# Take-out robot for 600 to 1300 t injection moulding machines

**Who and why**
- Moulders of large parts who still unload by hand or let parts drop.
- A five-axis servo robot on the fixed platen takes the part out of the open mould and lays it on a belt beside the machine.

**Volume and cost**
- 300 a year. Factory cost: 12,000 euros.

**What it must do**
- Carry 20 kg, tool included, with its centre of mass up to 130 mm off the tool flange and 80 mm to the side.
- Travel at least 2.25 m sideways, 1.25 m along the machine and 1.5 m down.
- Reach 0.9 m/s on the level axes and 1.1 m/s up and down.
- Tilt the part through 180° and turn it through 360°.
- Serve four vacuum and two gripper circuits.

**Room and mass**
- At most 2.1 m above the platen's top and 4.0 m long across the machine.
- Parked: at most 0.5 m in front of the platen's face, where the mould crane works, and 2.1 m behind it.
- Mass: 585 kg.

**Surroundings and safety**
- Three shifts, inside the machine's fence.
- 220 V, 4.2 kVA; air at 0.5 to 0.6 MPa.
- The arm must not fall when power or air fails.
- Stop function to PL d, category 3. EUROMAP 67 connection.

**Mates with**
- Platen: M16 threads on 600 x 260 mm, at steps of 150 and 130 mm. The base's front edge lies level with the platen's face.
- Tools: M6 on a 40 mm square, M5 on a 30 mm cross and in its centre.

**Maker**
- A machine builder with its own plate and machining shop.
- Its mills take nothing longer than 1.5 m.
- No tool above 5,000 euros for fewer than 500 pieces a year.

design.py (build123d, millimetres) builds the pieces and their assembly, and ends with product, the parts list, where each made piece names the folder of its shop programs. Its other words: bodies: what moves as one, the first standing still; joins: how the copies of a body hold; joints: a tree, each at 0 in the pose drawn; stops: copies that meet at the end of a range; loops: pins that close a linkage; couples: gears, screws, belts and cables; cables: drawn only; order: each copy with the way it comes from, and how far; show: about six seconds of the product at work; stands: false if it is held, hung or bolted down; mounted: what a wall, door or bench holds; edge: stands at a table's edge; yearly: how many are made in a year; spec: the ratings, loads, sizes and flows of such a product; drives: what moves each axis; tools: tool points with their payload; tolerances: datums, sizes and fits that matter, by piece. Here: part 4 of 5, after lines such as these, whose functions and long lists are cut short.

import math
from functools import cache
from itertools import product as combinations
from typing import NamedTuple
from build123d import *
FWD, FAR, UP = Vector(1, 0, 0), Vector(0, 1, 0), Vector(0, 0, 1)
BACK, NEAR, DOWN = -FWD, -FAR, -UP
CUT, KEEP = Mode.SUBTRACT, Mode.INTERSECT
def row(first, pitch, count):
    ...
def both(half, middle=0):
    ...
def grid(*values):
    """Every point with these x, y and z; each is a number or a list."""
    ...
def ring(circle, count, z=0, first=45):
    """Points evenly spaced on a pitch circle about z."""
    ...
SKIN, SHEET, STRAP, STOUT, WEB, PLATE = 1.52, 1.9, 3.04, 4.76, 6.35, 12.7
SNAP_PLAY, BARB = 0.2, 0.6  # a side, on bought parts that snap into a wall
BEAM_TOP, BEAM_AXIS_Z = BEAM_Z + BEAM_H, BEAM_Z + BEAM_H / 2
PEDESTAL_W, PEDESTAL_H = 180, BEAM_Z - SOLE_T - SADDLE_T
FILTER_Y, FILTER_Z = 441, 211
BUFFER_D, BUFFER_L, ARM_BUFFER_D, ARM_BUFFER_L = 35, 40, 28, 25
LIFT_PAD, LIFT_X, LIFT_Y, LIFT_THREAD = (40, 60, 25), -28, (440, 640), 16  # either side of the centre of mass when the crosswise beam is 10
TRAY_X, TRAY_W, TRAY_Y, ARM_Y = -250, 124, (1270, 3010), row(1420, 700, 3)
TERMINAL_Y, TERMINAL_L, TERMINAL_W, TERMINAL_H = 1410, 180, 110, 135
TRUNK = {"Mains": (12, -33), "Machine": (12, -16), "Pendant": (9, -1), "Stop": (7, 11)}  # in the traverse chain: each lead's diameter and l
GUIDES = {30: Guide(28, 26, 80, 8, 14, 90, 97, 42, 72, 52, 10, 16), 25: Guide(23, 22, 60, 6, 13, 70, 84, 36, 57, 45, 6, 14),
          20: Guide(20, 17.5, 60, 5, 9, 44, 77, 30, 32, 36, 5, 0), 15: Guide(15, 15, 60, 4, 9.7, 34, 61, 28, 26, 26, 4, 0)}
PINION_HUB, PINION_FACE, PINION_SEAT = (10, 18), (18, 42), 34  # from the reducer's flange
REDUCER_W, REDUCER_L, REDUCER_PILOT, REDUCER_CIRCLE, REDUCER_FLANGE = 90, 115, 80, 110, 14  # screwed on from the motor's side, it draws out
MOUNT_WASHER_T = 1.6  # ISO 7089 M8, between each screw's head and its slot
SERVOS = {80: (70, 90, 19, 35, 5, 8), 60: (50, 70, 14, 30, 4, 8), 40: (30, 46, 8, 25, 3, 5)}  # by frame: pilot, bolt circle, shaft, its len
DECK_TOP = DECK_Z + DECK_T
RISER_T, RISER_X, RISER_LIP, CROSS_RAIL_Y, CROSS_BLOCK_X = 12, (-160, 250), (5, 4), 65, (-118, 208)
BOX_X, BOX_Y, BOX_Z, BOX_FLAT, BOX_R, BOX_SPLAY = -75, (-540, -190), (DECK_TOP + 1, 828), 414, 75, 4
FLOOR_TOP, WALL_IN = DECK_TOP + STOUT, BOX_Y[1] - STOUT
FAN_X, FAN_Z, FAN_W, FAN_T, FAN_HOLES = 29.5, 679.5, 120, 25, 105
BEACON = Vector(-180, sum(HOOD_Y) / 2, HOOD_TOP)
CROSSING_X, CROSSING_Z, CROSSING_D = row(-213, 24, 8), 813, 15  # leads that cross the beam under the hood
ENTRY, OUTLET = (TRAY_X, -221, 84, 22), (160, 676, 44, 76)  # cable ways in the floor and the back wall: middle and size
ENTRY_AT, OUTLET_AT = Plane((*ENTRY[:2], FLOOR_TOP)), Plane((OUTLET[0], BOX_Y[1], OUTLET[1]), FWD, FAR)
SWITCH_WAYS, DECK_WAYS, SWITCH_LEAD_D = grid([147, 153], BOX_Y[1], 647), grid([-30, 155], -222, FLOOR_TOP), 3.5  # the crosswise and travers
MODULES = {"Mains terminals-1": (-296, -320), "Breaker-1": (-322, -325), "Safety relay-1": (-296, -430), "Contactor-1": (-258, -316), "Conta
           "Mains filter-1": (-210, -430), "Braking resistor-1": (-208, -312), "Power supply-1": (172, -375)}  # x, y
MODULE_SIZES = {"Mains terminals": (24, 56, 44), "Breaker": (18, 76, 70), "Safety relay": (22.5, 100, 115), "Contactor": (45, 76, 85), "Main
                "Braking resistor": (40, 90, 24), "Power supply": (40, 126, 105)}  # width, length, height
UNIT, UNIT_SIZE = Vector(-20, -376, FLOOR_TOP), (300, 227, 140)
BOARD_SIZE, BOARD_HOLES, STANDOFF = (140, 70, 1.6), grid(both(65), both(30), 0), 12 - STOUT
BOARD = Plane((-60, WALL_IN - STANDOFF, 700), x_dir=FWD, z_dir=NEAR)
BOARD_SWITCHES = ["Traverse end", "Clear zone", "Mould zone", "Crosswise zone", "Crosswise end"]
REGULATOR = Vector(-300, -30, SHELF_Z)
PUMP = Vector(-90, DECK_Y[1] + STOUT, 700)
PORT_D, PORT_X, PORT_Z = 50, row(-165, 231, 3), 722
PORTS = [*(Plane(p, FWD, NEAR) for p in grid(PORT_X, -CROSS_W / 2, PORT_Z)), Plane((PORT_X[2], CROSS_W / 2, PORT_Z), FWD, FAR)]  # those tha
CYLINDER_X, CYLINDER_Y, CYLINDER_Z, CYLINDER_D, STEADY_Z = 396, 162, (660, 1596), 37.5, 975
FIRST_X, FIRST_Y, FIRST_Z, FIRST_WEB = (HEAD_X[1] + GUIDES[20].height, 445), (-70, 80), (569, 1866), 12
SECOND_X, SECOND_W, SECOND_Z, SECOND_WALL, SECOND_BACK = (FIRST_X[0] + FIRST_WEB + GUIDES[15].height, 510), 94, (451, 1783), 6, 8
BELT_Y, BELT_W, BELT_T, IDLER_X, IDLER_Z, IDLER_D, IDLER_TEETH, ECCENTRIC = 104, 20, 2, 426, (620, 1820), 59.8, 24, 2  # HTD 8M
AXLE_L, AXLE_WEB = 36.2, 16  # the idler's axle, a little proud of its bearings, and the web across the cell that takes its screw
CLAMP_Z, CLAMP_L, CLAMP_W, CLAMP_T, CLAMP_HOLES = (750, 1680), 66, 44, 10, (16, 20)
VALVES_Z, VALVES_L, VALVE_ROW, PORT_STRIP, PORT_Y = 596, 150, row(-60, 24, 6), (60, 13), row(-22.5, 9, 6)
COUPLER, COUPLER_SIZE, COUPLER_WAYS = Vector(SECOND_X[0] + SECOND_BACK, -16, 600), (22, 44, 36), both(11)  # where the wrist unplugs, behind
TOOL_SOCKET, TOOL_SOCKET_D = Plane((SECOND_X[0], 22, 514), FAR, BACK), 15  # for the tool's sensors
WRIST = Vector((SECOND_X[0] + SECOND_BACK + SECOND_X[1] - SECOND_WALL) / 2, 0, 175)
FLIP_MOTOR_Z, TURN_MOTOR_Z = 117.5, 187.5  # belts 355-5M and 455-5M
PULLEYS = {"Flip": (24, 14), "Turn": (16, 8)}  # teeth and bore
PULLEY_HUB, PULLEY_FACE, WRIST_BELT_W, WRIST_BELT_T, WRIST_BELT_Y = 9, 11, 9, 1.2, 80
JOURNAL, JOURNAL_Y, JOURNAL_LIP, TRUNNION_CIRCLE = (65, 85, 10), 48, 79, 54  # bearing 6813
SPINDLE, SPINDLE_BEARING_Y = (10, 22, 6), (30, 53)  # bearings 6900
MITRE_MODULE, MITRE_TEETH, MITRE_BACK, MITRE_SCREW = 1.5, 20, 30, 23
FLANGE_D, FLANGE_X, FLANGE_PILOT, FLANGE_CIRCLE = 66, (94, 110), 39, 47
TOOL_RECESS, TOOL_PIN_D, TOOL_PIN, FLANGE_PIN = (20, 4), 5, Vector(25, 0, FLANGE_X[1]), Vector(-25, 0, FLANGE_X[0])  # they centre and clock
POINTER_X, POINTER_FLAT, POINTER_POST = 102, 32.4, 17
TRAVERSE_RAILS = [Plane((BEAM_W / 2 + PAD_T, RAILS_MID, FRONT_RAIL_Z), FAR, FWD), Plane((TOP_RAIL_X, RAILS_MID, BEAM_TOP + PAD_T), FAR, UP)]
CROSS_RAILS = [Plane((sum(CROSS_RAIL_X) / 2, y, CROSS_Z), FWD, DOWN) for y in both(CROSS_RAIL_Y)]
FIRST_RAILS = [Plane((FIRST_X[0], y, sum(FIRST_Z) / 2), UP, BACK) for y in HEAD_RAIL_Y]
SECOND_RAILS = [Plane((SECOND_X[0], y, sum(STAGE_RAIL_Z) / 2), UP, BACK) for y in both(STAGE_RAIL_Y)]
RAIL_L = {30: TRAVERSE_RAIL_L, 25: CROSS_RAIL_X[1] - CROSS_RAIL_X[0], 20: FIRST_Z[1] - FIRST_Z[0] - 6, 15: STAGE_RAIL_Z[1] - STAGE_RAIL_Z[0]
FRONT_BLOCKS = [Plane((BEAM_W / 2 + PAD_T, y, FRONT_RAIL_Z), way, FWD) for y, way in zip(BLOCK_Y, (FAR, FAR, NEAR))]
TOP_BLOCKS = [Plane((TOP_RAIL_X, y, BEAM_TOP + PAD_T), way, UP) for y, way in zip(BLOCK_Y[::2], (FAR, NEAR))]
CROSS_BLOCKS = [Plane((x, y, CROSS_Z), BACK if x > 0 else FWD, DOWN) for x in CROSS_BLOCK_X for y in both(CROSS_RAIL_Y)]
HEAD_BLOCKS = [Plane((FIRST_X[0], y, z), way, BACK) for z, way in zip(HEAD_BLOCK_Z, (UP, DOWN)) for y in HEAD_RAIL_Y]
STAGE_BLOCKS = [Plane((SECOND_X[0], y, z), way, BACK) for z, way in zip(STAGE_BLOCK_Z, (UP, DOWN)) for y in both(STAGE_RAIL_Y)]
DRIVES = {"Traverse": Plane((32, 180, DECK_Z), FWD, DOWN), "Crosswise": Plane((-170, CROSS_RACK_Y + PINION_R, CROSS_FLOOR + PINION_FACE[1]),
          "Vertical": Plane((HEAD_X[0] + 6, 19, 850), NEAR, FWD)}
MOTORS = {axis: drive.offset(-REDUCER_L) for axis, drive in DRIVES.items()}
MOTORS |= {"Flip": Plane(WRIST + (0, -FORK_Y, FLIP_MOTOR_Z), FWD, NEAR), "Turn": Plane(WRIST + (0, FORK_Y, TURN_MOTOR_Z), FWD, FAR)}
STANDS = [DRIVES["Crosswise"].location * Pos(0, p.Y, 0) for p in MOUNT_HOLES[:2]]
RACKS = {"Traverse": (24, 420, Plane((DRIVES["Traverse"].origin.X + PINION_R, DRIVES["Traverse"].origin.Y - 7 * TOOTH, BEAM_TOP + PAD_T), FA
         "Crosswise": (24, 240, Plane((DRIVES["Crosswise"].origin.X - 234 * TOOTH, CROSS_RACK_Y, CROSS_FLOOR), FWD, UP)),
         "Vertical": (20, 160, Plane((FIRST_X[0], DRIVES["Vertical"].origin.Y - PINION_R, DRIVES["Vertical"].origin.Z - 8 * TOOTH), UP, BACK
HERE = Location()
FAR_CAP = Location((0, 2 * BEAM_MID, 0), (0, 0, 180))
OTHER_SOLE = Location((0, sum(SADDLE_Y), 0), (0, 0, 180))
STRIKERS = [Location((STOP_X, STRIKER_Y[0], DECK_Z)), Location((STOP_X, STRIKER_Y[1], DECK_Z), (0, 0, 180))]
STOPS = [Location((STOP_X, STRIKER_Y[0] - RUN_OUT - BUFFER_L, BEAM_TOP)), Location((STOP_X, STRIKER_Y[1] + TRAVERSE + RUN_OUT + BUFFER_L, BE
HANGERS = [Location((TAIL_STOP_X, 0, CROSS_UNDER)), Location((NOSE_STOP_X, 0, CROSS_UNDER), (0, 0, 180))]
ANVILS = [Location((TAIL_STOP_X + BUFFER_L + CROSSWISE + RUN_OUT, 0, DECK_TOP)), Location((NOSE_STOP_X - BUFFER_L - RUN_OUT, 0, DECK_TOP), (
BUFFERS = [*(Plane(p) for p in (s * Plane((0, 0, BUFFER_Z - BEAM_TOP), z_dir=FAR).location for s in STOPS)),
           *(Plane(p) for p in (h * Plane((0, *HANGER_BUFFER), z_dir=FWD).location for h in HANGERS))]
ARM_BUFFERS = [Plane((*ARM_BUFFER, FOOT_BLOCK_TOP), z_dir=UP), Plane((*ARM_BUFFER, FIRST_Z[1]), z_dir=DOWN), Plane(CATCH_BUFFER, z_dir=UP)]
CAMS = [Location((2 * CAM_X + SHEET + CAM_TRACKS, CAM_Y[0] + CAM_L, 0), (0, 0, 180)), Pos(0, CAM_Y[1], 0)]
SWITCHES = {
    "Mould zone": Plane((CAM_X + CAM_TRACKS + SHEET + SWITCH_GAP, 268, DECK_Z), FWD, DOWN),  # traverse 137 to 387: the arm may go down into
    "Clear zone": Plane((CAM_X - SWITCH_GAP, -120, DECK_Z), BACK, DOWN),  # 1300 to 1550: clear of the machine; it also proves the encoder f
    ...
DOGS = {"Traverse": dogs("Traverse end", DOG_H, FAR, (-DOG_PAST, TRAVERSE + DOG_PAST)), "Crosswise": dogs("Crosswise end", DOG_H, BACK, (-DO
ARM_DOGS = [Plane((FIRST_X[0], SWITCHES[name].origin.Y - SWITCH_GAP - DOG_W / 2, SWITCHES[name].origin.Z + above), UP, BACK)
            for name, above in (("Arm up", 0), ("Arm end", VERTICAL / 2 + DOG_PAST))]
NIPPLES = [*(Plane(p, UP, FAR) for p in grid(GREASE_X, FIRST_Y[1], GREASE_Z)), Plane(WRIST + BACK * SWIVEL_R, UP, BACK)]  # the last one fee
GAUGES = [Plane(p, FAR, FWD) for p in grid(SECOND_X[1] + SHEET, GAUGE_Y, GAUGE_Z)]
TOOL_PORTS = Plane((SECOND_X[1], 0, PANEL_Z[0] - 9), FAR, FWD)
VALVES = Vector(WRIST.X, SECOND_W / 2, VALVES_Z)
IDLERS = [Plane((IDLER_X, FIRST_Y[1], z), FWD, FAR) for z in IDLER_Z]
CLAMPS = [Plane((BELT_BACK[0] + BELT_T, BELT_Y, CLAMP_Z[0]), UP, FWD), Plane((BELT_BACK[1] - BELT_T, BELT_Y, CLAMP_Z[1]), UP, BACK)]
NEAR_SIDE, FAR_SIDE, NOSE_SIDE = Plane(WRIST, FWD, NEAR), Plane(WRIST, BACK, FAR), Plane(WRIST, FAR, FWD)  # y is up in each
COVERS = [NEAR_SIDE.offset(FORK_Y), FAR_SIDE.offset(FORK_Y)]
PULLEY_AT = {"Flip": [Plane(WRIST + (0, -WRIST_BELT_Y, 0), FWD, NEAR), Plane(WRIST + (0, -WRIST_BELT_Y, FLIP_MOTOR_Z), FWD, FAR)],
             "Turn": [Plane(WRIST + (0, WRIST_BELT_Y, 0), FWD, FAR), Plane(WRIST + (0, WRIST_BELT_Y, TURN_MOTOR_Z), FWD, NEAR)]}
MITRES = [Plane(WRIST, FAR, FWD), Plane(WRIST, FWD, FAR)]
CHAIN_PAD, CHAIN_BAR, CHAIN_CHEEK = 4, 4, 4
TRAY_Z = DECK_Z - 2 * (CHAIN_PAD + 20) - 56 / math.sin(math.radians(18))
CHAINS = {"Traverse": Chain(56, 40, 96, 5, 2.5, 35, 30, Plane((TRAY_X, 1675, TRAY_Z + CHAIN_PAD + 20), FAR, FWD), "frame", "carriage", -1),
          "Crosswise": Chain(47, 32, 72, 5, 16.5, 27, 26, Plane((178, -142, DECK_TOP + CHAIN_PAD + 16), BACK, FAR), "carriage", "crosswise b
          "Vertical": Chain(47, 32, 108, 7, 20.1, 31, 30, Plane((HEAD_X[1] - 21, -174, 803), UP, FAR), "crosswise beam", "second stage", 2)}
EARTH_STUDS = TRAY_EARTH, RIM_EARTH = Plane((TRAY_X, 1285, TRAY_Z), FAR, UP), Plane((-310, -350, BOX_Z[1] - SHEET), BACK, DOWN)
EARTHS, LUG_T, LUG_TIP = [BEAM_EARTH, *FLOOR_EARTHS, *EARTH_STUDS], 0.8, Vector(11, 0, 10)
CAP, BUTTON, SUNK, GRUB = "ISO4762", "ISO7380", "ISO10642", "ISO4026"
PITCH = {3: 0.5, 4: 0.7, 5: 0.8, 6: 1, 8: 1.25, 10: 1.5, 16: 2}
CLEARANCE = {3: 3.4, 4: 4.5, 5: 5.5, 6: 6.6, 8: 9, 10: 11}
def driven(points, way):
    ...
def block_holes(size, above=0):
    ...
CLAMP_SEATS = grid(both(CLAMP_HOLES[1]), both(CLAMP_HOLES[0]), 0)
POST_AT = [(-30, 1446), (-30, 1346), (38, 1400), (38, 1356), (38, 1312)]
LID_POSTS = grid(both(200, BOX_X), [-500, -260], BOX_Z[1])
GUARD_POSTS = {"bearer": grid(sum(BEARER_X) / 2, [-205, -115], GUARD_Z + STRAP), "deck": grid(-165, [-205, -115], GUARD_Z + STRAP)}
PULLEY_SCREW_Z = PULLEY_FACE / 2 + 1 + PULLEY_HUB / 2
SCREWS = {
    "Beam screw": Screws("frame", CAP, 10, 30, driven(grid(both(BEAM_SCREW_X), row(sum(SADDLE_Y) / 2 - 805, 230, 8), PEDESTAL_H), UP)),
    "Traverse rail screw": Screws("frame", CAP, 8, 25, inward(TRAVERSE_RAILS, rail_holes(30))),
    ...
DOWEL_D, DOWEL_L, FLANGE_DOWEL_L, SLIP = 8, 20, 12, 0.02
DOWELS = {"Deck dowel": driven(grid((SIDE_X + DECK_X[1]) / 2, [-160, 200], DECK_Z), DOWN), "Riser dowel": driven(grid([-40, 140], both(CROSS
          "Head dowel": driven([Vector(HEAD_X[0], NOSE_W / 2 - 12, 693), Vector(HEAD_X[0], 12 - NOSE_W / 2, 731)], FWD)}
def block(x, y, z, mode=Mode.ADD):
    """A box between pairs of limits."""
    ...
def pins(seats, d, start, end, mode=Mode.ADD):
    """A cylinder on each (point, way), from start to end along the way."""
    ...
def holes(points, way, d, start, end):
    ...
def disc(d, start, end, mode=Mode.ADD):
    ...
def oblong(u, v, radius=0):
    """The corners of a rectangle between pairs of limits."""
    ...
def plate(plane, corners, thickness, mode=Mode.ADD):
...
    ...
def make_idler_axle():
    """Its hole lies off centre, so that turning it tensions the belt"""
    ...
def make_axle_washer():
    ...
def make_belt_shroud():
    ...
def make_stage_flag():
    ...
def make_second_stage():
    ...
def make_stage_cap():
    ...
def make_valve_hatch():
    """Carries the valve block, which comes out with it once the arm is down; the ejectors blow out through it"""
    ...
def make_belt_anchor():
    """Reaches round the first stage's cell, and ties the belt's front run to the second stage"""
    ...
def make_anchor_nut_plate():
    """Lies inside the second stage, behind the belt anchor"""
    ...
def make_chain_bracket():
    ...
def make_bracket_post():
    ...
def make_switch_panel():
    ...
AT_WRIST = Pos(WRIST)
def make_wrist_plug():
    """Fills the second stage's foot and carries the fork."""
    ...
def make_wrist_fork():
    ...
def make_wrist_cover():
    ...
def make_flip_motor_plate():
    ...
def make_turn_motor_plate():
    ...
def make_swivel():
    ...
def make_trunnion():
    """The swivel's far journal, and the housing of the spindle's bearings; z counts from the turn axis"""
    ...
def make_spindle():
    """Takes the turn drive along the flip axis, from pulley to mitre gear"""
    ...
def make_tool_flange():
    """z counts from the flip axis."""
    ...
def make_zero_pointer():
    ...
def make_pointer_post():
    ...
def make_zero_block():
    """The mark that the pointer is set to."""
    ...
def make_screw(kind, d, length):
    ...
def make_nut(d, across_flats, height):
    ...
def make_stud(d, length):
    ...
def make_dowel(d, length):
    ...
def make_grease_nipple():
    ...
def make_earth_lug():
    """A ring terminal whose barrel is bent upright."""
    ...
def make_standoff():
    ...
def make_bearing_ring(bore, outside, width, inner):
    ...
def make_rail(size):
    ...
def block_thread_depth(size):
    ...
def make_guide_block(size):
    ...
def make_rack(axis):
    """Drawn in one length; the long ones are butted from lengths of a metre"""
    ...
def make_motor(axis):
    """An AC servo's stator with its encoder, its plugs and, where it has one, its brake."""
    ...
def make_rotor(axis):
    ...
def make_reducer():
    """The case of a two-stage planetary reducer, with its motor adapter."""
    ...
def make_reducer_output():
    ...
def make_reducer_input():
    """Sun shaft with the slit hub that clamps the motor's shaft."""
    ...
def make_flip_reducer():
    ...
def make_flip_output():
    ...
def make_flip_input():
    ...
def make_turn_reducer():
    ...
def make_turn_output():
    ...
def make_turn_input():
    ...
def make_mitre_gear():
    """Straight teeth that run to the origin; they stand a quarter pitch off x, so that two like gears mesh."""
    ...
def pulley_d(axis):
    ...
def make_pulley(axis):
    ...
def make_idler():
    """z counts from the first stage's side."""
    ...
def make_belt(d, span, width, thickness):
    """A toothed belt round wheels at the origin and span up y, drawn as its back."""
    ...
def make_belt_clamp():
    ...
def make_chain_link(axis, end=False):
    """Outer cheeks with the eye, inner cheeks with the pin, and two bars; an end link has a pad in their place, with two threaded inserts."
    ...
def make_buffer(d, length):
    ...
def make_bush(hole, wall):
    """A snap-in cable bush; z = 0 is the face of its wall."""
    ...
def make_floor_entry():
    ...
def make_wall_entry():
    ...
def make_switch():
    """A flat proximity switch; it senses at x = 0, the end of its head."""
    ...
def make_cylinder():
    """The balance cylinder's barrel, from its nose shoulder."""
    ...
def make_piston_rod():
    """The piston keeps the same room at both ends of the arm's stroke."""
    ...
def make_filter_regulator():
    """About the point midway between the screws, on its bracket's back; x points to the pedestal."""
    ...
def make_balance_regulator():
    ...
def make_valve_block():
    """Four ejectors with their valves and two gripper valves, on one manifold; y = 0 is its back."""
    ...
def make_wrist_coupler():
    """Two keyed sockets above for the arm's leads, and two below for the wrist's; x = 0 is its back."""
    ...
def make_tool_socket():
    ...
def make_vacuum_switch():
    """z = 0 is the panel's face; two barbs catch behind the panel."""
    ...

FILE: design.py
def make_port_strip():
    """Six push-in unions for the tool's tubes; it snaps into its slot."""
    with BuildPart() as piece:
        for less, start, end in ((-2, 0, 1), (SNAP_PLAY, -14, 0)):
            with BuildSketch(level(start)):
                SlotOverall(PORT_STRIP[0] - 2 * less, PORT_STRIP[1] - 2 * less)
            extrude(amount=end - start)
        for s in (-1, 1):
            plate(across(-15), [(s * (PORT_STRIP[1] / 2 - 1), -SECOND_WALL - 0.05), (s * (PORT_STRIP[1] / 2 + BARB), -SECOND_WALL - 0.05), (s * (PORT_STRIP[1] / 2 - 1), -13)], 30)
        holes(grid(PORT_Y, 0, 1), DOWN, 6, 0, 9)
    return piece.part


def make_display():
    with BuildPart() as piece:
        block(both(11), (-7, 12), (8, 9))
    return piece.part


def make_pump():
    with BuildPart() as piece:
        block(both(40), (0, 90), (-15, 30))
        pins([((0, 50, 0), UP)], 72, -85, -15)  # reservoir
        pins([((0, 50, 0), UP)], 44, 30, 78)
        pins([((0, 90, 8), FAR)], 40, 0, 24)  # gauge
        holes(grid(both(25), 0, 0), FAR, 6, 0, 14)
    return piece.part


def make_beacon():
    with BuildPart() as piece:
        disc(72, 0, 9)
        disc(60, 9, 82)
        fillet(piece.edges().group_by(Axis.Z)[-1], 24)
        holes(ring(50, 3, first=0), UP, 4, 0, 10)
    return piece.part


def make_terminal_box():
    """With the sockets for mains, pendant and machine at its near end, the main switch at its back, and four glands at the far end."""
    with BuildPart() as piece:
        plate(Plane.XY, oblong(both(TERMINAL_W / 2), both(TERMINAL_L / 2), 6), TERMINAL_H)
        plate(level(10), oblong(both(TERMINAL_W / 2 - 3), both(TERMINAL_L / 2 - 3), 3), TERMINAL_H - 13, CUT)
        pins(driven(grid(row(-34, 34, 3), -TERMINAL_L / 2, 85), NEAR), 28, 0, 22)
        for d, x in TRUNK.values():
            pins([((x, TERMINAL_L / 2, 24), FAR)], d + 4, 0, 18)
        pins([((-TERMINAL_W / 2, 0, 85), BACK)], 48, 0, 8)
        block((-TERMINAL_W / 2 - 24, -TERMINAL_W / 2), both(5), both(22, 85))
        holes([(0, 0, 10)], DOWN, 5, 0, 10)  # drain
        holes(grid(both(40), ARM_Y[0] - TERMINAL_Y, 0), UP, 5, 0, 9)
    return piece.part


def make_module(name):
    """A panel-mounted part with a foot and a terminal step at each end."""
    width, length, height = MODULE_SIZES[name]
    with BuildPart() as piece:
        block(both(width / 2), both(length / 2), (0, 0.7 * height))
        block(both(width / 2), both(length / 2 - 16), (0, height))
        block(both(7), both(length / 2 + 12), (0, 2))
        holes(grid(0, both(length / 2 + 6), 0), UP, CLEARANCE[4], 0, 2)
    return piece.part


UNIT_PLUGS, UNIT_ROWS = row(-120, 24, 11), (10, 60)  # on its top: supply and signals in front, motors and encoders behind


def make_drive_unit():
    length, width, height = UNIT_SIZE
    with BuildPart() as piece:
        block(both(length / 2), both(width / 2), (0, height))
        block(both(length / 2 + 15), both(width / 2), (0, 2))
        for z in row(20, 14, 8):  # cooling slots
            block(both(length / 2 - 20), (-width / 2, 12 - width / 2), (z, z + 6), CUT)
        for p in grid(UNIT_PLUGS[:8], UNIT_ROWS[0], height) + grid(UNIT_PLUGS, UNIT_ROWS[1], height):
            block(both(9, p.X), both(12, p.Y), (height, height + 8))
        holes(grid(both(length / 2 + 8), both(90), 0), UP, CLEARANCE[5], 0, 2)
    return piece.part


def make_fan():
    with BuildPart() as piece:
        plate(Plane.XY, oblong(both(FAN_W / 2), both(FAN_W / 2), 6), FAN_T)
        disc(FAN_W - 5, 0, FAN_T, CUT)
        disc(44, 3, FAN_T)
        with PolarLocations(0, 2):
            block(both(FAN_W / 2 - 1), both(3), (FAN_T - 3, FAN_T))
        with Locations((0, 0, 12)), PolarLocations(37, 7):
            Box(36, 24, 1.5, rotation=(35, 0, 0))
        holes(grid(both(FAN_HOLES / 2), both(FAN_HOLES / 2), 0), UP, 4, 0, FAN_T)
    return piece.part


def make_relay_board():
    """Relays for pump and beacon, and the fused 24 V for controller, safety relay, fan and switches"""
    with BuildPart() as piece:
        plate(Plane.XY, oblong(both(BOARD_SIZE[0] / 2), both(BOARD_SIZE[1] / 2)), BOARD_SIZE[2])
        holes(BOARD_HOLES, UP, 3.2, 0, BOARD_SIZE[2])
    return piece.part


# ---------------------------------------------------------------- assembly
def screws(name):
    s = SCREWS[name]
    return [Plane(p, z_dir=-way).location * make_screw(s.kind, s.d, s.length) for p, way in s.seats]


def at(places, piece):
    """A copy of a piece on each of several points, planes or places."""
    return [(Pos(p) if isinstance(p, Vector) else p.location if isinstance(p, Plane) else p) * piece for p in places]


def dowels(name):
    return at([Plane(p - way * DOWEL_L / 2, z_dir=way) for p, way in DOWELS[name]], make_dowel(DOWEL_D, DOWEL_L))


def modules(name):
    return at([Vector(*place, FLOOR_TOP) for copy, place in MODULES.items() if copy.startswith(name)], make_module(name))


def links(axis, end=False):
    return at([LINKS[axis][0], LINKS[axis][-1]] if end else LINKS[axis][1:-1], make_chain_link(axis, end))


LINKS = {axis: chain.places() for axis, chain in CHAINS.items()}
MOUNT_WASHERS = [Plane(p, z_dir=way) for axis in ("Traverse", "Crosswise") for p, way in SCREWS[f"{axis} mount screw"].seats]
IDLER_BEARINGS = [idler.offset(z) for idler in IDLERS for z in (12, 24)]
SPINDLE_BEARINGS = [FAR_SIDE.offset(y) for y in SPINDLE_BEARING_Y]
CYLINDER = Vector(CYLINDER_X, CYLINDER_Y, CYLINDER_Z[0])

if __name__ == "__main__":
    assembly = Compound(children=[
        HERE * make_base_plate(),  # Base plate-1
        *at([HERE, Pos(PEDESTAL_W - PLATE, 0, 0)], make_pedestal_cheek()),  # Pedestal cheek
        HERE * make_pedestal_web(),  # Pedestal web-1
        HERE * make_pedestal_bulkhead(),  # Pedestal bulkhead-1
        HERE * make_pedestal_belly(),  # Pedestal belly-1
        HERE * make_pedestal_rib(),  # Pedestal rib-1
        HERE * make_saddle(),  # Saddle-1
        HERE * make_traverse_beam(),  # Traverse beam-1
        *at([HERE, OTHER_SOLE], make_beam_sole()),  # Beam sole
        *at(TRAVERSE_RAILS, make_rail_pad()),  # Rail pad
        HERE * make_rack_pad(),  # Rack pad-1
        *at(grid(LIFT_X, LIFT_Y, BEAM_TOP), make_lifting_pad()),  # Lifting pad
        *at(TRAVERSE_RAILS, make_rail(30)),  # Traverse rail
        RACKS["Traverse"][2].location * make_rack("Traverse"),  # Traverse rack-1
        *at([HERE, FAR_CAP], make_end_cap()),  # End cap
        *at(STOPS, make_traverse_stop()),  # Traverse stop
        *at(STOPS, make_stop_nut_plate()),  # Stop nut plate
        *at(BUFFERS, make_buffer(BUFFER_D, BUFFER_L)),  # Buffer
        *at(ARM_BUFFERS, make_buffer(ARM_BUFFER_D, ARM_BUFFER_L)),  # Arm buffer
        *at(CAMS, make_traverse_cam()),  # Traverse cam
        *at(DOGS["Traverse"] + DOGS["Crosswise"], make_end_dog()),  # End dog
        *at(grid(0, ARM_Y, 0), make_tray_arm()),  # Tray arm
        HERE * make_chain_tray(),  # Chain tray-1
        Pos(TRAY_X, TERMINAL_Y, TRAY_Z) * make_terminal_box(),  # Terminal box-1
        Pos(-PEDESTAL_W / 2, FILTER_Y, FILTER_Z) * make_filter_regulator(),  # Filter regulator-1
        *at(FRONT_BLOCKS + TOP_BLOCKS, make_guide_block(30)),  # Traverse block
        HERE * make_deck(),  # Deck-1
        HERE * make_side_plate(),  # Side plate-1
        *dowels("Deck dowel"),  # Deck dowel
        *dowels("Riser dowel"),  # Riser dowel
        *at(STRIKERS, make_striker()),  # Striker
        HERE * make_switch_post(),  # Switch post-1
        *at([DRIVES["Traverse"], DRIVES["Crosswise"]], make_drive_mount()),  # Drive mount
        *at(STANDS, make_drive_stand()),  # Drive stand
        *at(MOUNT_WASHERS, make_post(MOUNT_WASHER_T, 16, 8.4)),  # Mount washer
        DRIVES["Crosswise"].location * make_pinion_guard(),  # Pinion guard-1
        *at([DRIVES["Traverse"], DRIVES["Crosswise"]], make_reducer()),  # Reducer case
        *at([DRIVES["Traverse"], DRIVES["Crosswise"]], make_reducer_output()),  # Reducer output
        *at([DRIVES["Traverse"], DRIVES["Crosswise"]], make_reducer_input()),  # Reducer input
        DRIVES["Vertical"].location * make_reducer(),  # Vertical reducer case-1
        DRIVES["Vertical"].location * make_reducer_output(),  # Vertical reducer output-1
        DRIVES["Vertical"].location * make_reducer_input(),  # Vertical reducer input-1
        *at(DRIVES.values(), make_pinion()),  # Pinion
        *at([drive.offset(PINION_SEAT) for drive in DRIVES.values()], make_pinion_washer()),  # Pinion washer
        MOTORS["Traverse"].location * make_motor("Traverse"),  # Traverse motor-1
        MOTORS["Traverse"].location * make_rotor("Traverse"),  # Traverse rotor-1
        MOTORS["Crosswise"].location * make_motor("Crosswise"),  # Crosswise motor-1
        MOTORS["Crosswise"].location * make_rotor("Crosswise"),  # Crosswise rotor-1
        MOTORS["Vertical"].location * make_motor("Vertical"),  # Vertical motor-1
        MOTORS["Vertical"].location * make_rotor("Vertical"),  # Vertical rotor-1
        MOTORS["Flip"].location * make_motor("Flip"),  # Flip motor-1
        MOTORS["Flip"].location * make_rotor("Flip"),  # Flip rotor-1
        MOTORS["Turn"].location * make_motor("Turn"),  # Turn motor-1
        MOTORS["Turn"].location * make_rotor("Turn"),  # Turn rotor-1
        *at(grid(0, both(CROSS_RAIL_Y), DECK_TOP), make_riser()),  # Riser
        *at(CROSS_BLOCKS, make_guide_block(25)),  # Crosswise block
        *at(ANVILS, make_anvil()),  # Anvil
        HERE * make_bearer(),  # Bearer-1
        HERE * make_guard_tray(),  # Guard tray-1
        *at(GUARD_POSTS["bearer"], make_short_guard_post()),  # Short guard post
        *at(GUARD_POSTS["deck"], make_long_guard_post()),  # Long guard post
        HERE * make_switch_plate(),  # Switch plate-1
        *at(SWITCHES.values(), make_switch()),  # Limit switch
        HERE * make_pump_plate(),  # Pump plate-1
        Pos(PUMP) * make_pump(),  # Oil pump-1
        HERE * make_box_floor(),  # Box floor-1
        *at([Plane(p, FWD, FAR) for p in grid(CROSSING_X, BOX_Y[1], CROSSING_Z)] + DECK_WAYS, make_bush(CROSSING_D, STOUT)),  # Cable bush
        ENTRY_AT.location * make_floor_entry(),  # Floor entry-1
        OUTLET_AT.location * make_wall_entry(),  # Wall entry-1
        HERE * make_box_wall(),  # Box wall-1
        HERE * make_box_rim(),  # Box rim-1
        *at([point.offset(-SHEET) for point in EARTH_STUDS], make_stud(5, 10)),  # Earth stud
        *at(EARTHS, make_post(LUG_T, 10, 5.3)),  # Earth lock washer
        *at([point.offset(LUG_T) for point in EARTHS], make_earth_lug()),  # Earth lug
        *at([point.offset(2 * LUG_T) for point in EARTH_STUDS], make_nut(5, 8, 4.7)),  # Earth nut
        HERE * make_box_lid(),  # Box lid-1
        *at(LID_POSTS, make_lid_post()),  # Lid post
        Pos(UNIT) * make_drive_unit(),  # Drive unit-1
        *modules("Mains terminals"),  # Mains terminals
        *modules("Breaker"),  # Breaker
        *modules("Safety relay"),  # Safety relay
        *modules("Contactor"),  # Contactor
        *modules("Mains filter"),  # Mains filter
        *modules("Braking resistor"),  # Braking resistor
        *modules("Power supply"),  # Power supply
        Plane((FAN_X, BOX_Y[0] + SKIN, FAN_Z), FWD, FAR).location * make_fan(),  # Fan-1
        *at([BOARD.offset(-STANDOFF - STOUT).location * Pos(p) for p in BOARD_HOLES], make_standoff()),  # Standoff
        BOARD.location * make_relay_board(),  # Relay board-1
        HERE * make_hood_shelf(),  # Hood shelf-1
        HERE * make_hood(),  # Hood-1
        Pos(BEACON) * make_beacon(),  # Beacon-1
        Pos(REGULATOR) * make_balance_regulator(),  # Balance regulator-1
        HERE * make_crosswise_sole(),  # Crosswise sole-1
        HERE * make_crosswise_channel(),  # Crosswise channel-1
        HERE * make_tail_plate(),  # Tail plate-1
        HERE * make_nose_plate(),  # Nose plate-1
        HERE * make_nose_doubler(),  # Nose doubler-1
        *at(CROSS_RAILS, make_rail(25)),  # Crosswise rail
        RACKS["Crosswise"][2].location * make_rack("Crosswise"),  # Crosswise rack-1
        *at(HANGERS, make_stop_hanger()),  # Stop hanger
        HERE * make_crosswise_cam(),  # Crosswise cam-1
        HERE * make_tow_plate(),  # Tow plate-1
        *at(PORTS, make_bush(PORT_D, STRAP)),  # Port bush
        HERE * make_head_plate(),  # Head plate-1
        *dowels("Head dowel"),  # Head dowel
        *at(HEAD_BLOCKS, make_guide_block(20)),  # Head block
        HERE * make_chain_guide(),  # Chain guide-1
        HERE * make_guide_front(),  # Guide front-1
        HERE * make_belt_spacer(),  # Belt spacer-1
        *at(CLAMPS, make_belt_clamp()),  # Belt clamp
        HERE * make_cylinder_foot(),  # Cylinder foot-1
        HERE * make_cylinder_steady(),  # Cylinder steady-1
        Pos(CYLINDER) * make_cylinder(),  # Balance cylinder-1
        Pos(CYLINDER) * make_piston_rod(),  # Piston rod-1
        Pos(CYLINDER - UP * (STRAP + 8)) * make_nut(24, 32, 8),  # Cylinder nut-1
        Pos(CYLINDER_X, CYLINDER_Y, FIRST_Z[0] - PLATE - 8.4) * make_nut(10, 16, 8.4),  # Rod nut-1
        HERE * make_first_stage(),  # First stage-1
        HERE * make_catch_block(),  # Catch block-1
        *at(ARM_DOGS, make_arm_dog()),  # Arm dog
        *at(NIPPLES, make_grease_nipple()),  # Grease nipple
        *at(FIRST_RAILS, make_rail(20)),  # First rail
        RACKS["Vertical"][2].location * make_rack("Vertical"),  # Vertical rack-1
        *at(STAGE_BLOCKS, make_guide_block(15)),  # Stage block
        HERE * make_foot_plate(),  # Foot plate-1
        HERE * make_crown_plate(),  # Crown plate-1
        HERE * make_foot_block(),  # Foot block-1
        *at(IDLERS, make_idler_axle()),  # Idler axle
        *at(IDLER_BEARINGS, make_bearing_ring(20, 42, 12, True)),  # Idler bearing inner
        *at(IDLER_BEARINGS, make_bearing_ring(20, 42, 12, False)),  # Idler bearing outer
        *at(IDLERS, make_idler()),  # Idler
        *at([idler.offset(AXLE_L) for idler in IDLERS], make_axle_washer()),  # Axle washer
        Plane((IDLER_X, BELT_Y, IDLER_Z[0]), FWD, NEAR).location * make_belt(IDLER_D, IDLER_Z[1] - IDLER_Z[0], BELT_W, BELT_T),  # Doubling belt-1
        HERE * make_belt_shroud(),  # Belt shroud-1
        HERE * make_stage_flag(),  # Stage flag-1
        HERE * make_second_stage(),  # Second stage-1
        *at(SECOND_RAILS, make_rail(15)),  # Second rail
        HERE * make_stage_cap(),  # Stage cap-1
        HERE * make_belt_anchor(),  # Belt anchor-1
        HERE * make_anchor_nut_plate(),  # Anchor nut plate-1
        HERE * make_chain_bracket(),  # Chain bracket-1
        *at([Plane((SECOND_X[1], y, z), z_dir=FWD) for y, z in POST_AT], make_bracket_post()),  # Bracket post
        HERE * make_switch_panel(),  # Switch panel-1
        *at(GAUGES, make_vacuum_switch()),  # Vacuum switch
        *at(GAUGES, make_display()),  # Switch display
        TOOL_PORTS.location * make_port_strip(),  # Tool ports-1
        Pos(VALVES) * make_valve_block(),  # Valve block-1
        HERE * make_valve_hatch(),  # Valve hatch-1
        Pos(COUPLER) * make_wrist_coupler(),  # Wrist coupler-1
        TOOL_SOCKET.location * make_tool_socket(),  # Tool socket-1
        AT_WRIST * make_wrist_plug(),  # Wrist plug-1
        AT_WRIST * make_wrist_fork(),  # Wrist fork-1
        *at(COVERS, make_wrist_cover()),  # Wrist cover
        MOTORS["Flip"].location * make_flip_motor_plate(),  # Flip motor plate-1
        MOTORS["Turn"].location * make_turn_motor_plate(),  # Turn motor plate-1
        *at(PULLEY_AT["Flip"], make_pulley("Flip")),  # Flip pulley
        *at(PULLEY_AT["Turn"], make_pulley("Turn")),  # Turn pulley
        NEAR_SIDE.offset(WRIST_BELT_Y).location * make_belt(pulley_d("Flip"), FLIP_MOTOR_Z, WRIST_BELT_W, WRIST_BELT_T),  # Flip belt-1
        FAR_SIDE.offset(WRIST_BELT_Y).location * make_belt(pulley_d("Turn"), TURN_MOTOR_Z, WRIST_BELT_W, WRIST_BELT_T),  # Turn belt-1
        NEAR_SIDE.location * make_flip_reducer(),  # Flip reducer-1
        NEAR_SIDE.location * make_flip_output(),  # Flip output-1
        NEAR_SIDE.location * make_flip_input(),  # Flip input-1
        AT_WRIST * make_swivel(),  # Swivel-1
        FAR_SIDE.location * make_trunnion(),  # Trunnion-1
        FAR_SIDE.offset(JOURNAL_Y).location * make_bearing_ring(*JOURNAL, True),  # Journal inner-1
        FAR_SIDE.offset(JOURNAL_Y).location * make_bearing_ring(*JOURNAL, False),  # Journal outer-1
        MITRES[1].location * make_spindle(),  # Spindle-1
        *at(SPINDLE_BEARINGS, make_bearing_ring(*SPINDLE, True)),  # Spindle bearing inner
        *at(SPINDLE_BEARINGS, make_bearing_ring(*SPINDLE, False)),  # Spindle bearing outer
        *at(MITRES, make_mitre_gear()),  # Mitre gear
        NOSE_SIDE.location * make_turn_reducer(),  # Turn reducer-1
        NOSE_SIDE.location * make_turn_output(),  # Turn output-1
        NOSE_SIDE.location * make_turn_input(),  # Turn input-1
        NOSE_SIDE.location * make_tool_flange(),  # Tool flange-1
        NOSE_SIDE.location * Pos(FLANGE_PIN + DOWN * FLANGE_DOWEL_L / 2) * make_dowel(TOOL_PIN_D, FLANGE_DOWEL_L),  # Flange dowel-1
        AT_WRIST * make_zero_block(),  # Zero block-1
        AT_WRIST * make_zero_pointer(),  # Zero pointer-1
        Pos(WRIST + (POINTER_X, 0, POINTER_FLAT)) * make_pointer_post(),  # Pointer post-1
        *links("Traverse"),  # Traverse chain link
        *links("Traverse", end=True),  # Traverse chain end
        *links("Crosswise"),  # Crosswise chain link
        *links("Crosswise", end=True),  # Crosswise chain end
        *links("Vertical"),  # Vertical chain link
        *links("Vertical", end=True),  # Vertical chain end
        *screws("Beam screw"),  # Beam screw
        *screws("Traverse rail screw"),  # Traverse rail screw
        *screws("Traverse rack screw"),  # Traverse rack screw
        *screws("Stop screw"),  # Stop screw
        *screws("End cap screw"),  # End cap screw
        *screws("Cam screw"),  # Cam screw
        *screws("Traverse dog screw"),  # Traverse dog screw
        *screws("Tray arm screw"),  # Tray arm screw
        *screws("Tray screw"),  # Tray screw
        *screws("Terminal box screw"),  # Terminal box screw
        *screws("Beam earth screw"),  # Beam earth screw
        *screws("Filter screw"),  # Filter screw
        *screws("Traverse anchor screw"),  # Traverse anchor screw
        *screws("Front block screw"),  # Front block screw
        *screws("Top block screw"),  # Top block screw
        *screws("Deck screw"),  # Deck screw
        *screws("Striker screw"),  # Striker screw
        *screws("Switch post screw"),  # Switch post screw
        *screws("Traverse mount screw"),  # Traverse mount screw
        *screws("Crosswise mount screw"),  # Crosswise mount screw
        *screws("Pinion guard screw"),  # Pinion guard screw
        *screws("Traverse reducer screw"),  # Traverse reducer screw
        *screws("Crosswise reducer screw"),  # Crosswise reducer screw
        *screws("Traverse motor screw"),  # Traverse motor screw
        *screws("Crosswise motor screw"),  # Crosswise motor screw
        *screws("Riser screw"),  # Riser screw
        *screws("Nose block screw"),  # Nose block screw
        *screws("Tail block screw"),  # Tail block screw
        *screws("Anvil screw"),  # Anvil screw
        *screws("Bearer screw"),  # Bearer screw
        *screws("Guard screw"),  # Guard screw
        *screws("Floor screw"),  # Floor screw
        *screws("Wall screw"),  # Wall screw
        *screws("Lid screw"),  # Lid screw
        *screws("Fan screw"),  # Fan screw
        *screws("Drive unit screw"),  # Drive unit screw
        *screws("Module screw"),  # Module screw
        *screws("Earth screw"),  # Earth screw
        *screws("Board screw"),  # Board screw
        *screws("Shelf screw"),  # Shelf screw
        *screws("Hood screw"),  # Hood screw
        *screws("Beacon screw"),  # Beacon screw
        *screws("Regulator screw"),  # Regulator screw
        *screws("Pump plate screw"),  # Pump plate screw
        *screws("Pump screw"),  # Pump screw
        *screws("Traverse switch screw"),  # Traverse switch screw
        *screws("Crosswise switch screw"),  # Crosswise switch screw
        *screws("Anvil switch screw"),  # Anvil switch screw
        *screws("Switch plate screw"),  # Switch plate screw
        *screws("Traverse tow screw"),  # Traverse tow screw
        *screws("Crosswise anchor screw"),  # Crosswise anchor screw
        *screws("Crosswise rail screw"),  # Crosswise rail screw

        *screws("Crosswise rack screw"),  # Crosswise rack screw
        *screws("Hanger screw"),  # Hanger screw
        *screws("Crosswise dog screw"),  # Crosswise dog screw
        *screws("Crosswise cam screw"),  # Crosswise cam screw
        *screws("Crosswise tow screw"),  # Crosswise tow screw
        *screws("Head screw"),  # Head screw
        *screws("Head block screw"),  # Head block screw
        *screws("Head switch screw"),  # Head switch screw
        *screws("Vertical reducer screw"),  # Vertical reducer screw
        *screws("Vertical motor screw"),  # Vertical motor screw
        *screws("Chain guide screw"),  # Chain guide screw
        *screws("Vertical anchor screw"),  # Vertical anchor screw
        *screws("Head clamp screw"),  # Head clamp screw
        *screws("Cylinder foot screw"),  # Cylinder foot screw
        *screws("First rail screw"),  # First rail screw
        *screws("Vertical rack screw"),  # Vertical rack screw
        *screws("Stage block screw"),  # Stage block screw
        *screws("Arm dog screw"),  # Arm dog screw
        *screws("Catch screw"),  # Catch screw
        *screws("Axle screw"),  # Axle screw
        *screws("Foot plate screw"),  # Foot plate screw
        *screws("Crown plate screw"),  # Crown plate screw
        *screws("Foot block screw"),  # Foot block screw
        *screws("Shroud screw"),  # Shroud screw
        *screws("Flag screw"),  # Flag screw
        *screws("Second rail screw"),  # Second rail screw
        *screws("Belt anchor screw"),  # Belt anchor screw
        *screws("Stage clamp screw"),  # Stage clamp screw
        *screws("Stage cap screw"),  # Stage cap screw
        *screws("Bracket screw"),  # Bracket screw
        *screws("Vertical tow screw"),  # Vertical tow screw
        *screws("Panel screw"),  # Panel screw
        *screws("Valve screw"),  # Valve screw
        *screws("Hatch screw"),  # Hatch screw
        *screws("Coupler screw"),  # Coupler screw
        *screws("Arm switch screw"),  # Arm switch screw
        *screws("Plug screw"),  # Plug screw
        *screws("Neck screw"),  # Neck screw
        *screws("Flip motor screw"),  # Flip motor screw
        *screws("Turn motor screw"),  # Turn motor screw
        *screws("Flip plate screw"),  # Flip plate screw
        *screws("Turn plate screw"),  # Turn plate screw
        *screws("Flip reducer screw"),  # Flip reducer screw
        *screws("Wrist cover screw"),  # Wrist cover screw
        *screws("Swivel screw"),  # Swivel screw
        *screws("Trunnion screw"),  # Trunnion screw
        *screws("Turn reducer screw"),  # Turn reducer screw
        *screws("Zero block screw"),  # Zero block screw
        *screws("Flange screw"),  # Flange screw
        *screws("Pointer screw"),  # Pointer screw
        *screws("Flip input set screw"),  # Flip input set screw
        *screws("Flip motor set screw"),  # Flip motor set screw
        *screws("Spindle set screw"),  # Spindle set screw
        *screws("Turn motor set screw"),  # Turn motor set screw
        *screws("Turn mitre set screw"),  # Turn mitre set screw
        *screws("Spindle mitre set screw"),  # Spindle mitre set screw
        *screws("Traverse pinion screw"),  # Traverse pinion screw
        *screws("Crosswise pinion screw"),  # Crosswise pinion screw
        *screws("Vertical pinion screw"),  # Vertical pinion screw
        *screws("Traverse hub screw"),  # Traverse hub screw
        *screws("Crosswise hub screw"),  # Crosswise hub screw
        *screws("Vertical hub screw"),  # Vertical hub screw
    ])


# ---------------------------------------------------------------- product: pieces
def xyz(v):
    return [round(c, 4) + 0.0 for c in Vector(v)]


def made(material, finish, names):
    return {name: {"folder": name.lower().replace(" ", "_"), "material": material, "finish": finish} for name in names.split(", ")}


def bought(name, material, finish, grams=None, threads=None):
    return {"bought": name, "material": material, "finish": finish, **({"grams": grams} if grams else {}), **({"threads": threads} if threads else {})}


def threads(points, way, d, length, male=False, pitch=None):
    return [{"male": male, "d": d, "pitch": pitch or PITCH[d], "from": xyz(p), "to": xyz(Vector(p) + way * length)} for p in points]


STEEL, MILD, SHEET_STEEL, TURNING, ALU = "steel C45", "mild steel S235", "steel DC01", "free-cutting steel 11SMnPb30", "aluminium 6061-T6"
WHITE, BLACK, GREY, ZINC, DARK = "white paint", "black plastic", "#9a9ea3 paint", "zinc steel", "blackened steel"
RATIOS = {"Traverse": 9, "Crosswise": 9, "Vertical": 15, "Flip": 120, "Turn": 100}
SERVO_NAMES = {"Traverse": ("AC servo motor 220 V 1000 W 3.2 N m 3000 rpm with absolute encoder and 4 N m brake", 4500),
               "Crosswise": ("AC servo motor 220 V 750 W 2.4 N m 3000 rpm with absolute encoder and 2.5 N m brake", 3600),
               "Vertical": ("AC servo motor 220 V 1000 W 3.2 N m 3000 rpm with absolute encoder and 4 N m brake", 4500),
               "Flip": ("AC servo motor 220 V 200 W 0.64 N m 3000 rpm (5000 rpm at most) with absolute encoder and 1.3 N m brake", 1400),
               "Turn": ("AC servo motor 220 V 100 W 0.32 N m 3000 rpm with absolute encoder and 0.35 N m brake", 700)}
CYLINDER_NAME, GAUGE_NAME = "air cylinder 32 x 900, 6 bar", "digital vacuum switch 24 V with display"
FLIP_UNIT, TURN_UNIT = (f"{series}strain wave reducer unit size {size}, ratio {RATIOS[axis]}, with crossed roller bearing and seals"
                        for axis, series, size in (("Flip", "high-torque ", 20), ("Turn", "", 17)))

PIECES = {
    **made(MILD, WHITE, "Base plate, Pedestal cheek, Pedestal web, Pedestal bulkhead, Pedestal belly, Pedestal rib, Saddle, Traverse beam, Beam sole, Rail pad, Rack pad, "
                        "Tray arm, Guard tray, Box floor, Lid post, Hood shelf, Crosswise sole, Crosswise channel, Tail plate, Nose plate, Tow plate, Cylinder foot, "
                        "Cylinder steady, Pump plate, Lifting pad, Nose doubler"),
    **made(SHEET_STEEL, WHITE, "Chain tray, Pinion guard, Box wall, Box rim, Chain guide, Guide front, Belt shroud, Stage cap, Chain bracket, Switch panel, Stage flag, Valve hatch"),
    **made(SHEET_STEEL, ZINC, "Traverse cam, Crosswise cam"),
    **made(SHEET_STEEL, DARK, "Zero pointer"),
    **made(MILD, ZINC, "Pinion washer, Axle washer, Flip motor plate, Turn motor plate, Switch plate, Anvil, Stop nut plate, Anchor nut plate, Striker, End dog, Arm dog, Catch block"),
    **made(MILD, ZINC, "Short guard post, Long guard post, Bracket post, Pointer post"),
    **made(TURNING, DARK, "Idler axle"),
    **made(STEEL, DARK, "Spindle, Trunnion"),
    **made("case-hardening steel 16MnCr5", DARK, "Pinion"),
    **made(ALU, GREY, "Deck, Side plate"),
    **made(ALU, "aluminium", "Traverse stop, Drive mount, Drive stand, Riser, Bearer, Stop hanger, Head plate, Belt spacer, Foot block, Belt anchor, Wrist plug, Swivel, Switch post"),
    **made(ALU, "black paint", "Tool flange, Foot plate, Crown plate, Zero block"),
    **made("aluminium 6063-T6", WHITE, "First stage, Second stage"),
    **made("aluminium A356", "aluminium", "Wrist fork"),
    **made("ABS", "white plastic", "End cap, Hood"),
    **made("ABS", "#565c78 plastic", "Box lid"),
    **made("ABS", BLACK, "Wrist cover"),
    **made("FR4", "green plastic", "Relay board"),
    **{f"{name} rail": bought(f"profile rail size {size}, {RAIL_L[size]} long", "bearing steel 100Cr6", "steel")
       for name, size in (("Traverse", 30), ("Crosswise", 25), ("First", 20), ("Second", 15))},
    **{f"{name} block": bought(f"guide block for profile rail size {size}", "bearing steel 100Cr6", DARK, grams,
                               size != 25 and threads(block_holes(size), DOWN, GUIDES[size].thread, block_thread_depth(size)))
       for name, size, grams in (("Traverse", 30, 1090), ("Crosswise", 25, 590), ("Head", 20, 300), ("Stage", 15, 180))},
    **{f"{axis} rack": bought(f"rack module 2, {width} x {width}, {teeth} teeth, hardened", STEEL, DARK) for axis, (width, teeth, _) in RACKS.items()},
    **{f"{axis} motor": bought(name, ALU, "black paint", round(0.75 * grams)) for axis, (name, grams) in SERVO_NAMES.items()},
    **{f"{axis} rotor": bought(name, STEEL, "steel", round(0.25 * grams)) for axis, (name, grams) in SERVO_NAMES.items()},
    **{f"{name} {part}": bought(f"planetary reducer size 90, ratio {ratio}", STEEL, "steel", grams, tapped) for name, ratio in (("Reducer", 9), ("Vertical reducer", 15))
       for part, grams, tapped in (("case", 3100, threads(ring(SERVOS[80][1], 4, -REDUCER_L), UP, 5, 16)),
                                   ("output", 950, threads([(0, 0, PINION_SEAT - 1)], DOWN, 6, 16)), ("input", 250, threads([(14.5, -0.75, -98)], NEAR, 5, 13)))},
    "Flip reducer": bought(FLIP_UNIT, STEEL, "steel", 560),
    "Flip output": bought(FLIP_UNIT, STEEL, "steel", 290, threads([p + UP * 9 for p, _ in seats_of("Swivel screw", NEAR_SIDE)], UP, 6, 14)),
    "Flip input": bought(FLIP_UNIT, STEEL, "steel", 130),
    "Turn reducer": bought(TURN_UNIT, STEEL, DARK, 480),
    "Turn output": bought(TURN_UNIT, STEEL, "steel", 420, threads(ring(FLANGE_CIRCLE, 8, FLANGE_X[0], 22.5), DOWN, 4, 12)),
    "Turn input": bought(TURN_UNIT, STEEL, "steel", 80),
    "Mitre gear": bought("mitre gear module 1.5, 20 teeth, hardened", STEEL, DARK, threads=threads([(SPINDLE[0] / 2, 0, MITRE_SCREW)], FWD, 4, 6)),
    **{f"{axis} pulley": bought(f"toothed pulley 5M, {teeth} teeth, bore {bore}", ALU, "aluminium", threads=threads([(bore / 2, 0, PULLEY_SCREW_Z)], FWD, 4, 6))
       for axis, (teeth, bore) in PULLEYS.items()},
    "Flip belt": bought("toothed belt 355-5M, 9 wide", "rubber", "black rubber"),
    "Turn belt": bought("toothed belt 455-5M, 9 wide", "rubber", "black rubber"),
    "Doubling belt": bought("toothed belt 2592-8M, 20 wide, steel cord", "TPU", "black rubber", 330),
    "Idler": bought("toothed idler 8M, 24 teeth, bore 42", ALU, "aluminium"),
    "Belt clamp": bought("clamp plate for toothed belt 8M, 20 wide", ALU, "aluminium", threads=threads(CLAMP_SEATS, UP, 5, CLAMP_T)),
    **{f"{name} {ring_}": {"bought": f"BEARING {size}"} for name, size in (("Idler bearing", 6004), ("Spindle bearing", 6900)) for ring_ in ("inner", "outer")},
    **{f"Journal {ring_}": bought("sealed ball bearing 6813, 65 x 85 x 10", "bearing steel 100Cr6", "steel", grams) for ring_, grams in (("inner", 55), ("outer", 75))},
    **{f"{axis} chain {part}": bought(f"energy chain {chain.height - 2 * CHAIN_BAR} x {chain.width - 4 * CHAIN_CHEEK}, pitch {chain.pitch}", "PA6-GF30", BLACK,
                                      threads=part == "end" and threads(chain.pad_holes(True), FAR, 4, CHAIN_PAD + CHAIN_BAR))
       for axis, chain in CHAINS.items() for part in ("link", "end")},
    **{name: bought(f"polyurethane buffer {d} x {length}, 92 Shore A, with M8 stud", "TPU", "#c8853f plastic", grams, threads([Vector()], DOWN, 8, 12, male=True))
       for name, d, length, grams in (("Buffer", BUFFER_D, BUFFER_L, 55), ("Arm buffer", ARM_BUFFER_D, ARM_BUFFER_L, 25))},
    **{name: {"bought": f"ISO2338 {DOWEL_D}x{DOWEL_L}"} for name in DOWELS},
    "Flange dowel": {"bought": f"ISO2338 {TOOL_PIN_D}x{FLANGE_DOWEL_L}"},
    "Grease nipple": bought("grease nipple DIN 71412 A M6, with a socket for 4 mm tube", TURNING, ZINC, threads=threads([Vector()], DOWN, 6, 6, male=True)),
    "Balance cylinder": bought(CYLINDER_NAME, ALU, "aluminium", 900, threads([Vector()], DOWN, 24, 16, male=True, pitch=2)),
    "Piston rod": bought(CYLINDER_NAME, STEEL, "chrome", 950, threads([(0, 0, FIRST_Z[0] - CYLINDER_Z[0])], DOWN, 10, PLATE + 12, male=True)),
    "Cylinder nut": bought("cylinder nose nut M24 x 2", MILD, ZINC, threads=threads([Vector()], UP, 24, 8, pitch=2)),
    "Rod nut": {"bought": "ISO4032 M10"},
    "Mount washer": {"bought": "ISO7089 M8"},
    **{name: bought(f"split snap-in cable bush for a {hole} hole", "PA6", BLACK) for name, hole in (("Cable bush", CROSSING_D), ("Port bush", PORT_D))},
    **{name: bought(f"split snap-in cable entry plate with gripping membranes, {way[2]} x {way[3]}", "PA6", BLACK) for name, way in (("Floor entry", ENTRY), ("Wall entry", OUTLET))},
    "Earth stud": {"bought": "STUD M5x10"},
    "Earth lock washer": bought("serrated lock washer DIN 6798 A 5.3", "spring steel", ZINC),
    "Earth lug": bought("ring terminal M5 for 4 mm2, angled", "copper", "steel"),
    "Earth nut": {"bought": "ISO4032 M5"},
    "Standoff": {"bought": "STANDOFF M3x12"},
    "Filter regulator": bought("air filter regulator G3/8 with gauge and lockable shut-off", ALU, "dark grey paint", 620),
    "Balance regulator": bought("relieving air regulator G1/4 with gauge", ALU, "dark grey paint", 420),
    "Valve block": bought("valve block 24 V 6 W: four vacuum ejectors, two gripper valves", ALU, "aluminium", 520, threads(grid(0, 0, both(60)), NEAR, 4, 9)),
    "Tool ports": bought("strip of six push-in unions for 6 mm tube", "PA6", BLACK, 20),
    "Wrist coupler": bought("connector block with two pairs of keyed M17 hybrid sockets, 250 V 9 A", "PA6", BLACK, 70, threads(grid(0, 10, both(10)), FWD, 4, 10)),
    "Tool socket": bought("snap-in sensor socket M12, 8 poles, 24 V", "PA6", BLACK, 10),
    "Vacuum switch": bought(GAUGE_NAME, "ABS", "light grey plastic", 40),
    "Switch display": bought(GAUGE_NAME, "acrylic", BLACK),
    "Limit switch": bought("inductive proximity switch 24 V, flat", "PBT-GF30", "#c4cf45 plastic", 25),
    "Oil pump": bought("central lubrication pump 24 V 15 W, 0.3 l, with nine metered outlets", "PA6", "dark grey plastic", 1300, threads(grid(both(25), 0, 0), FAR, 6, 14)),
    "Beacon": bought("LED beacon 24 V 3 W, amber", "PC", "#7a4c1c plastic", 160, threads(ring(50, 3, first=0), UP, 4, 10)),
    "Terminal box": bought("terminal box with lockable main switch and 25 A circuit breaker, earth stud and sockets for 220 V, pendant and EUROMAP 67", ALU, GREY, 1500,
                           threads(grid(both(40), ARM_Y[0] - TERMINAL_Y, 0), UP, 5, 9)),
    "Drive unit": bought("controller with five-axis servo drive 220 V 4.2 kVA, with two-channel safe torque off", ALU, "dark grey paint", 8500),
    "Mains terminals": bought("terminal block L, N and PE, 4 mm2, 32 A", "PA6", "light grey plastic", 45),
    "Breaker": bought("circuit breaker 1 pole and neutral, 6 A", "PA6", "light grey plastic", 120),
    "Safety relay": bought("safety relay 24 V 3 W, two channels with cross-fault and feedback monitoring, PL e, contacts delayed by 0.2 s", "PA6", "#d9b521 plastic", 230),
    "Contactor": bought("contactor 25 A with mirror contact, coil 24 V 5 W with varistor", "PA6", "dark grey plastic", 480),
    "Mains filter": bought("mains filter 250 V 25 A", MILD, ZINC, 420),
    "Braking resistor": bought("braking resistor 40 ohm with thermal cut-out", ALU, "aluminium", 260),
    "Power supply": bought("power supply 220 V to 24 V 10 A", ALU, "aluminium", 620),
    "Fan": bought("fan 120 x 25, 24 V 4 W", "PBT-GF30", BLACK, 160, threads(grid(both(FAN_HOLES / 2), both(FAN_HOLES / 2), 0), UP, 4, FAN_T)),
    **{name: {"bought": f"{s.kind} M{s.d}x{s.length}", "finish": ZINC if s.kind == BUTTON or name == "Beam screw" else DARK} for name, s in SCREWS.items()},
}


# ---------------------------------------------------------------- product: bodies and joints
def one(names):
    """The first copy of each piece."""
    return [f"{name}-1" for name in names.split(", ")]


def some(name, last, first=1):
    return [f"{name}-{k}" for k in range(first, last + 1)]


def link_copy(axis, k):
    return {0: f"{axis} chain end-1", CHAINS[axis].links - 1: f"{axis} chain end-2"}.get(k, f"{axis} chain link-{k}")


def link_body(axis, k):
    chain = CHAINS[axis]
    return {0: chain.fixed, chain.links - 1: chain.moving}.get(k, f"{axis.lower()} link {k}")


def reducer(axis, part):
    return {"Traverse": f"Reducer {part}-1", "Crosswise": f"Reducer {part}-2", "Vertical": f"Vertical reducer {part}-1"}[axis]


def switches(names):
    return [f"Limit switch-{list(SWITCHES).index(name) + 1}" for name in names.split(", ")]


BUSHES, PORT_BUSHES = some("Cable bush", len(CROSSING_X) + len(DECK_WAYS)), some("Port bush", len(PORTS))
BODIES = {
    "frame": one("Base plate"),
    "carriage": [*one("Deck, Side plate, Traverse motor, Crosswise motor, Bearer, Guard tray, Switch plate, Pump plate, Oil pump, Box floor, Box wall, Box rim, Box lid, "
                      "Pinion guard, Floor entry, Wall entry, Drive unit, Fan, Relay board, Hood shelf, Hood, Beacon, Balance regulator"),
                 *MODULES, *some("Traverse block", 5), *switches(", ".join(BOARD_SWITCHES)), "Switch post-1", *some("Riser dowel", 4),
                 *(copy for name in ("Drive mount", "Drive stand", "Reducer case", "Riser", "Anvil", "Short guard post", "Long guard post", "Striker", "Deck dowel") for copy in some(name, 2)),
                 *some("Crosswise block", 4), *some("Mount washer", 8), *some("Lid post", 4), *some("Standoff", 4), *BUSHES, "Earth stud-2", "Earth nut-2",
                 *(f"Earth {part}-{k}" for part in ("lock washer", "lug") for k in (2, 3, 4, 6))],
    "crosswise beam": [*one("Crosswise sole, Crosswise channel, Tail plate, Nose plate, Nose doubler, Crosswise rack, Crosswise cam, Tow plate, Head plate, Chain guide, Guide front, Belt spacer, "
                            "Belt clamp, Cylinder foot, Cylinder steady, Balance cylinder, Cylinder nut, Vertical reducer case, Vertical motor"),
                       *some("Crosswise rail", 2), *some("Stop hanger", 2), *some("Buffer", 4, 3), *some("Head block", 4), *PORT_BUSHES,
                       *some("End dog", 4, 3), *some("Head dowel", 2), *switches("Arm up, Arm end")],
    "first stage": [*one("First stage, Vertical rack, Foot plate, Crown plate, Foot block, Piston rod, Rod nut, Doubling belt, Belt shroud, Stage flag, Catch block"), *some("First rail", 2),
                    *some("Stage block", 4), *some("Arm buffer", 3), *some("Arm dog", 2), *some("Grease nipple", 4), *some("Idler axle", 2), *some("Axle washer", 2), *some("Idler bearing inner", 4)],
    "lower idler": ["Idler-1", *some("Idler bearing outer", 2)],
    "upper idler": ["Idler-2", *some("Idler bearing outer", 4, 3)],
    "second stage": [*one("Second stage, Stage cap, Belt anchor, Anchor nut plate, Chain bracket, Switch panel, Tool ports, Valve block, Wrist plug, Wrist fork, Flip motor plate, "
                          "Turn motor plate, Flip motor, Turn motor, Flip belt, Turn belt, Flip reducer, Journal outer, Valve hatch, Wrist coupler, Tool socket"), "Belt clamp-2", *switches("Arm slow"),
                     *some("Second rail", 2), *some("Bracket post", 5), *some("Vacuum switch", 4), *some("Switch display", 4), *some("Wrist cover", 2)],
    "swivel": [*one("Swivel, Trunnion, Flip output, Journal inner, Turn reducer, Zero block"), "Grease nipple-5", *some("Spindle bearing outer", 2)],
    "flange": one("Tool flange, Turn output, Zero pointer, Pointer post, Flange dowel"),
    "flip input": one("Flip input, Flip pulley"),
    "flip rotor": ["Flip rotor-1", "Flip pulley-2"],
    "turn input": one("Turn input, Mitre gear"),
    "spindle": ["Spindle-1", "Turn pulley-1", "Mitre gear-2", *some("Spindle bearing inner", 2)],
    "turn rotor": ["Turn rotor-1", "Turn pulley-2"],
    **{f"{axis.lower()} pinion": [f"Pinion-{k}", f"Pinion washer-{k}", reducer(axis, "output")] for k, axis in enumerate(DRIVES, 1)},
    **{f"{axis.lower()} rotor": [f"{axis} rotor-1", reducer(axis, "input")] for axis in DRIVES},
}
for name, s in SCREWS.items():
    BODIES[s.body] += some(name, len(s.seats))
for axis, chain in CHAINS.items():
    for k in range(chain.links):
        BODIES.setdefault(link_body(axis, k), []).append(link_copy(axis, k))


def joint(name, kind, parent, moves, point, way, limits=None, **words):
    return {"name": name, "type": kind, "on": parent, "moves": moves, "at": xyz(point), "axis": xyz(way), **({"range": limits} if limits else {}), **words}


def wheel(body, parent, point, way):
    return joint(body, "hinge", parent, body, point, way)
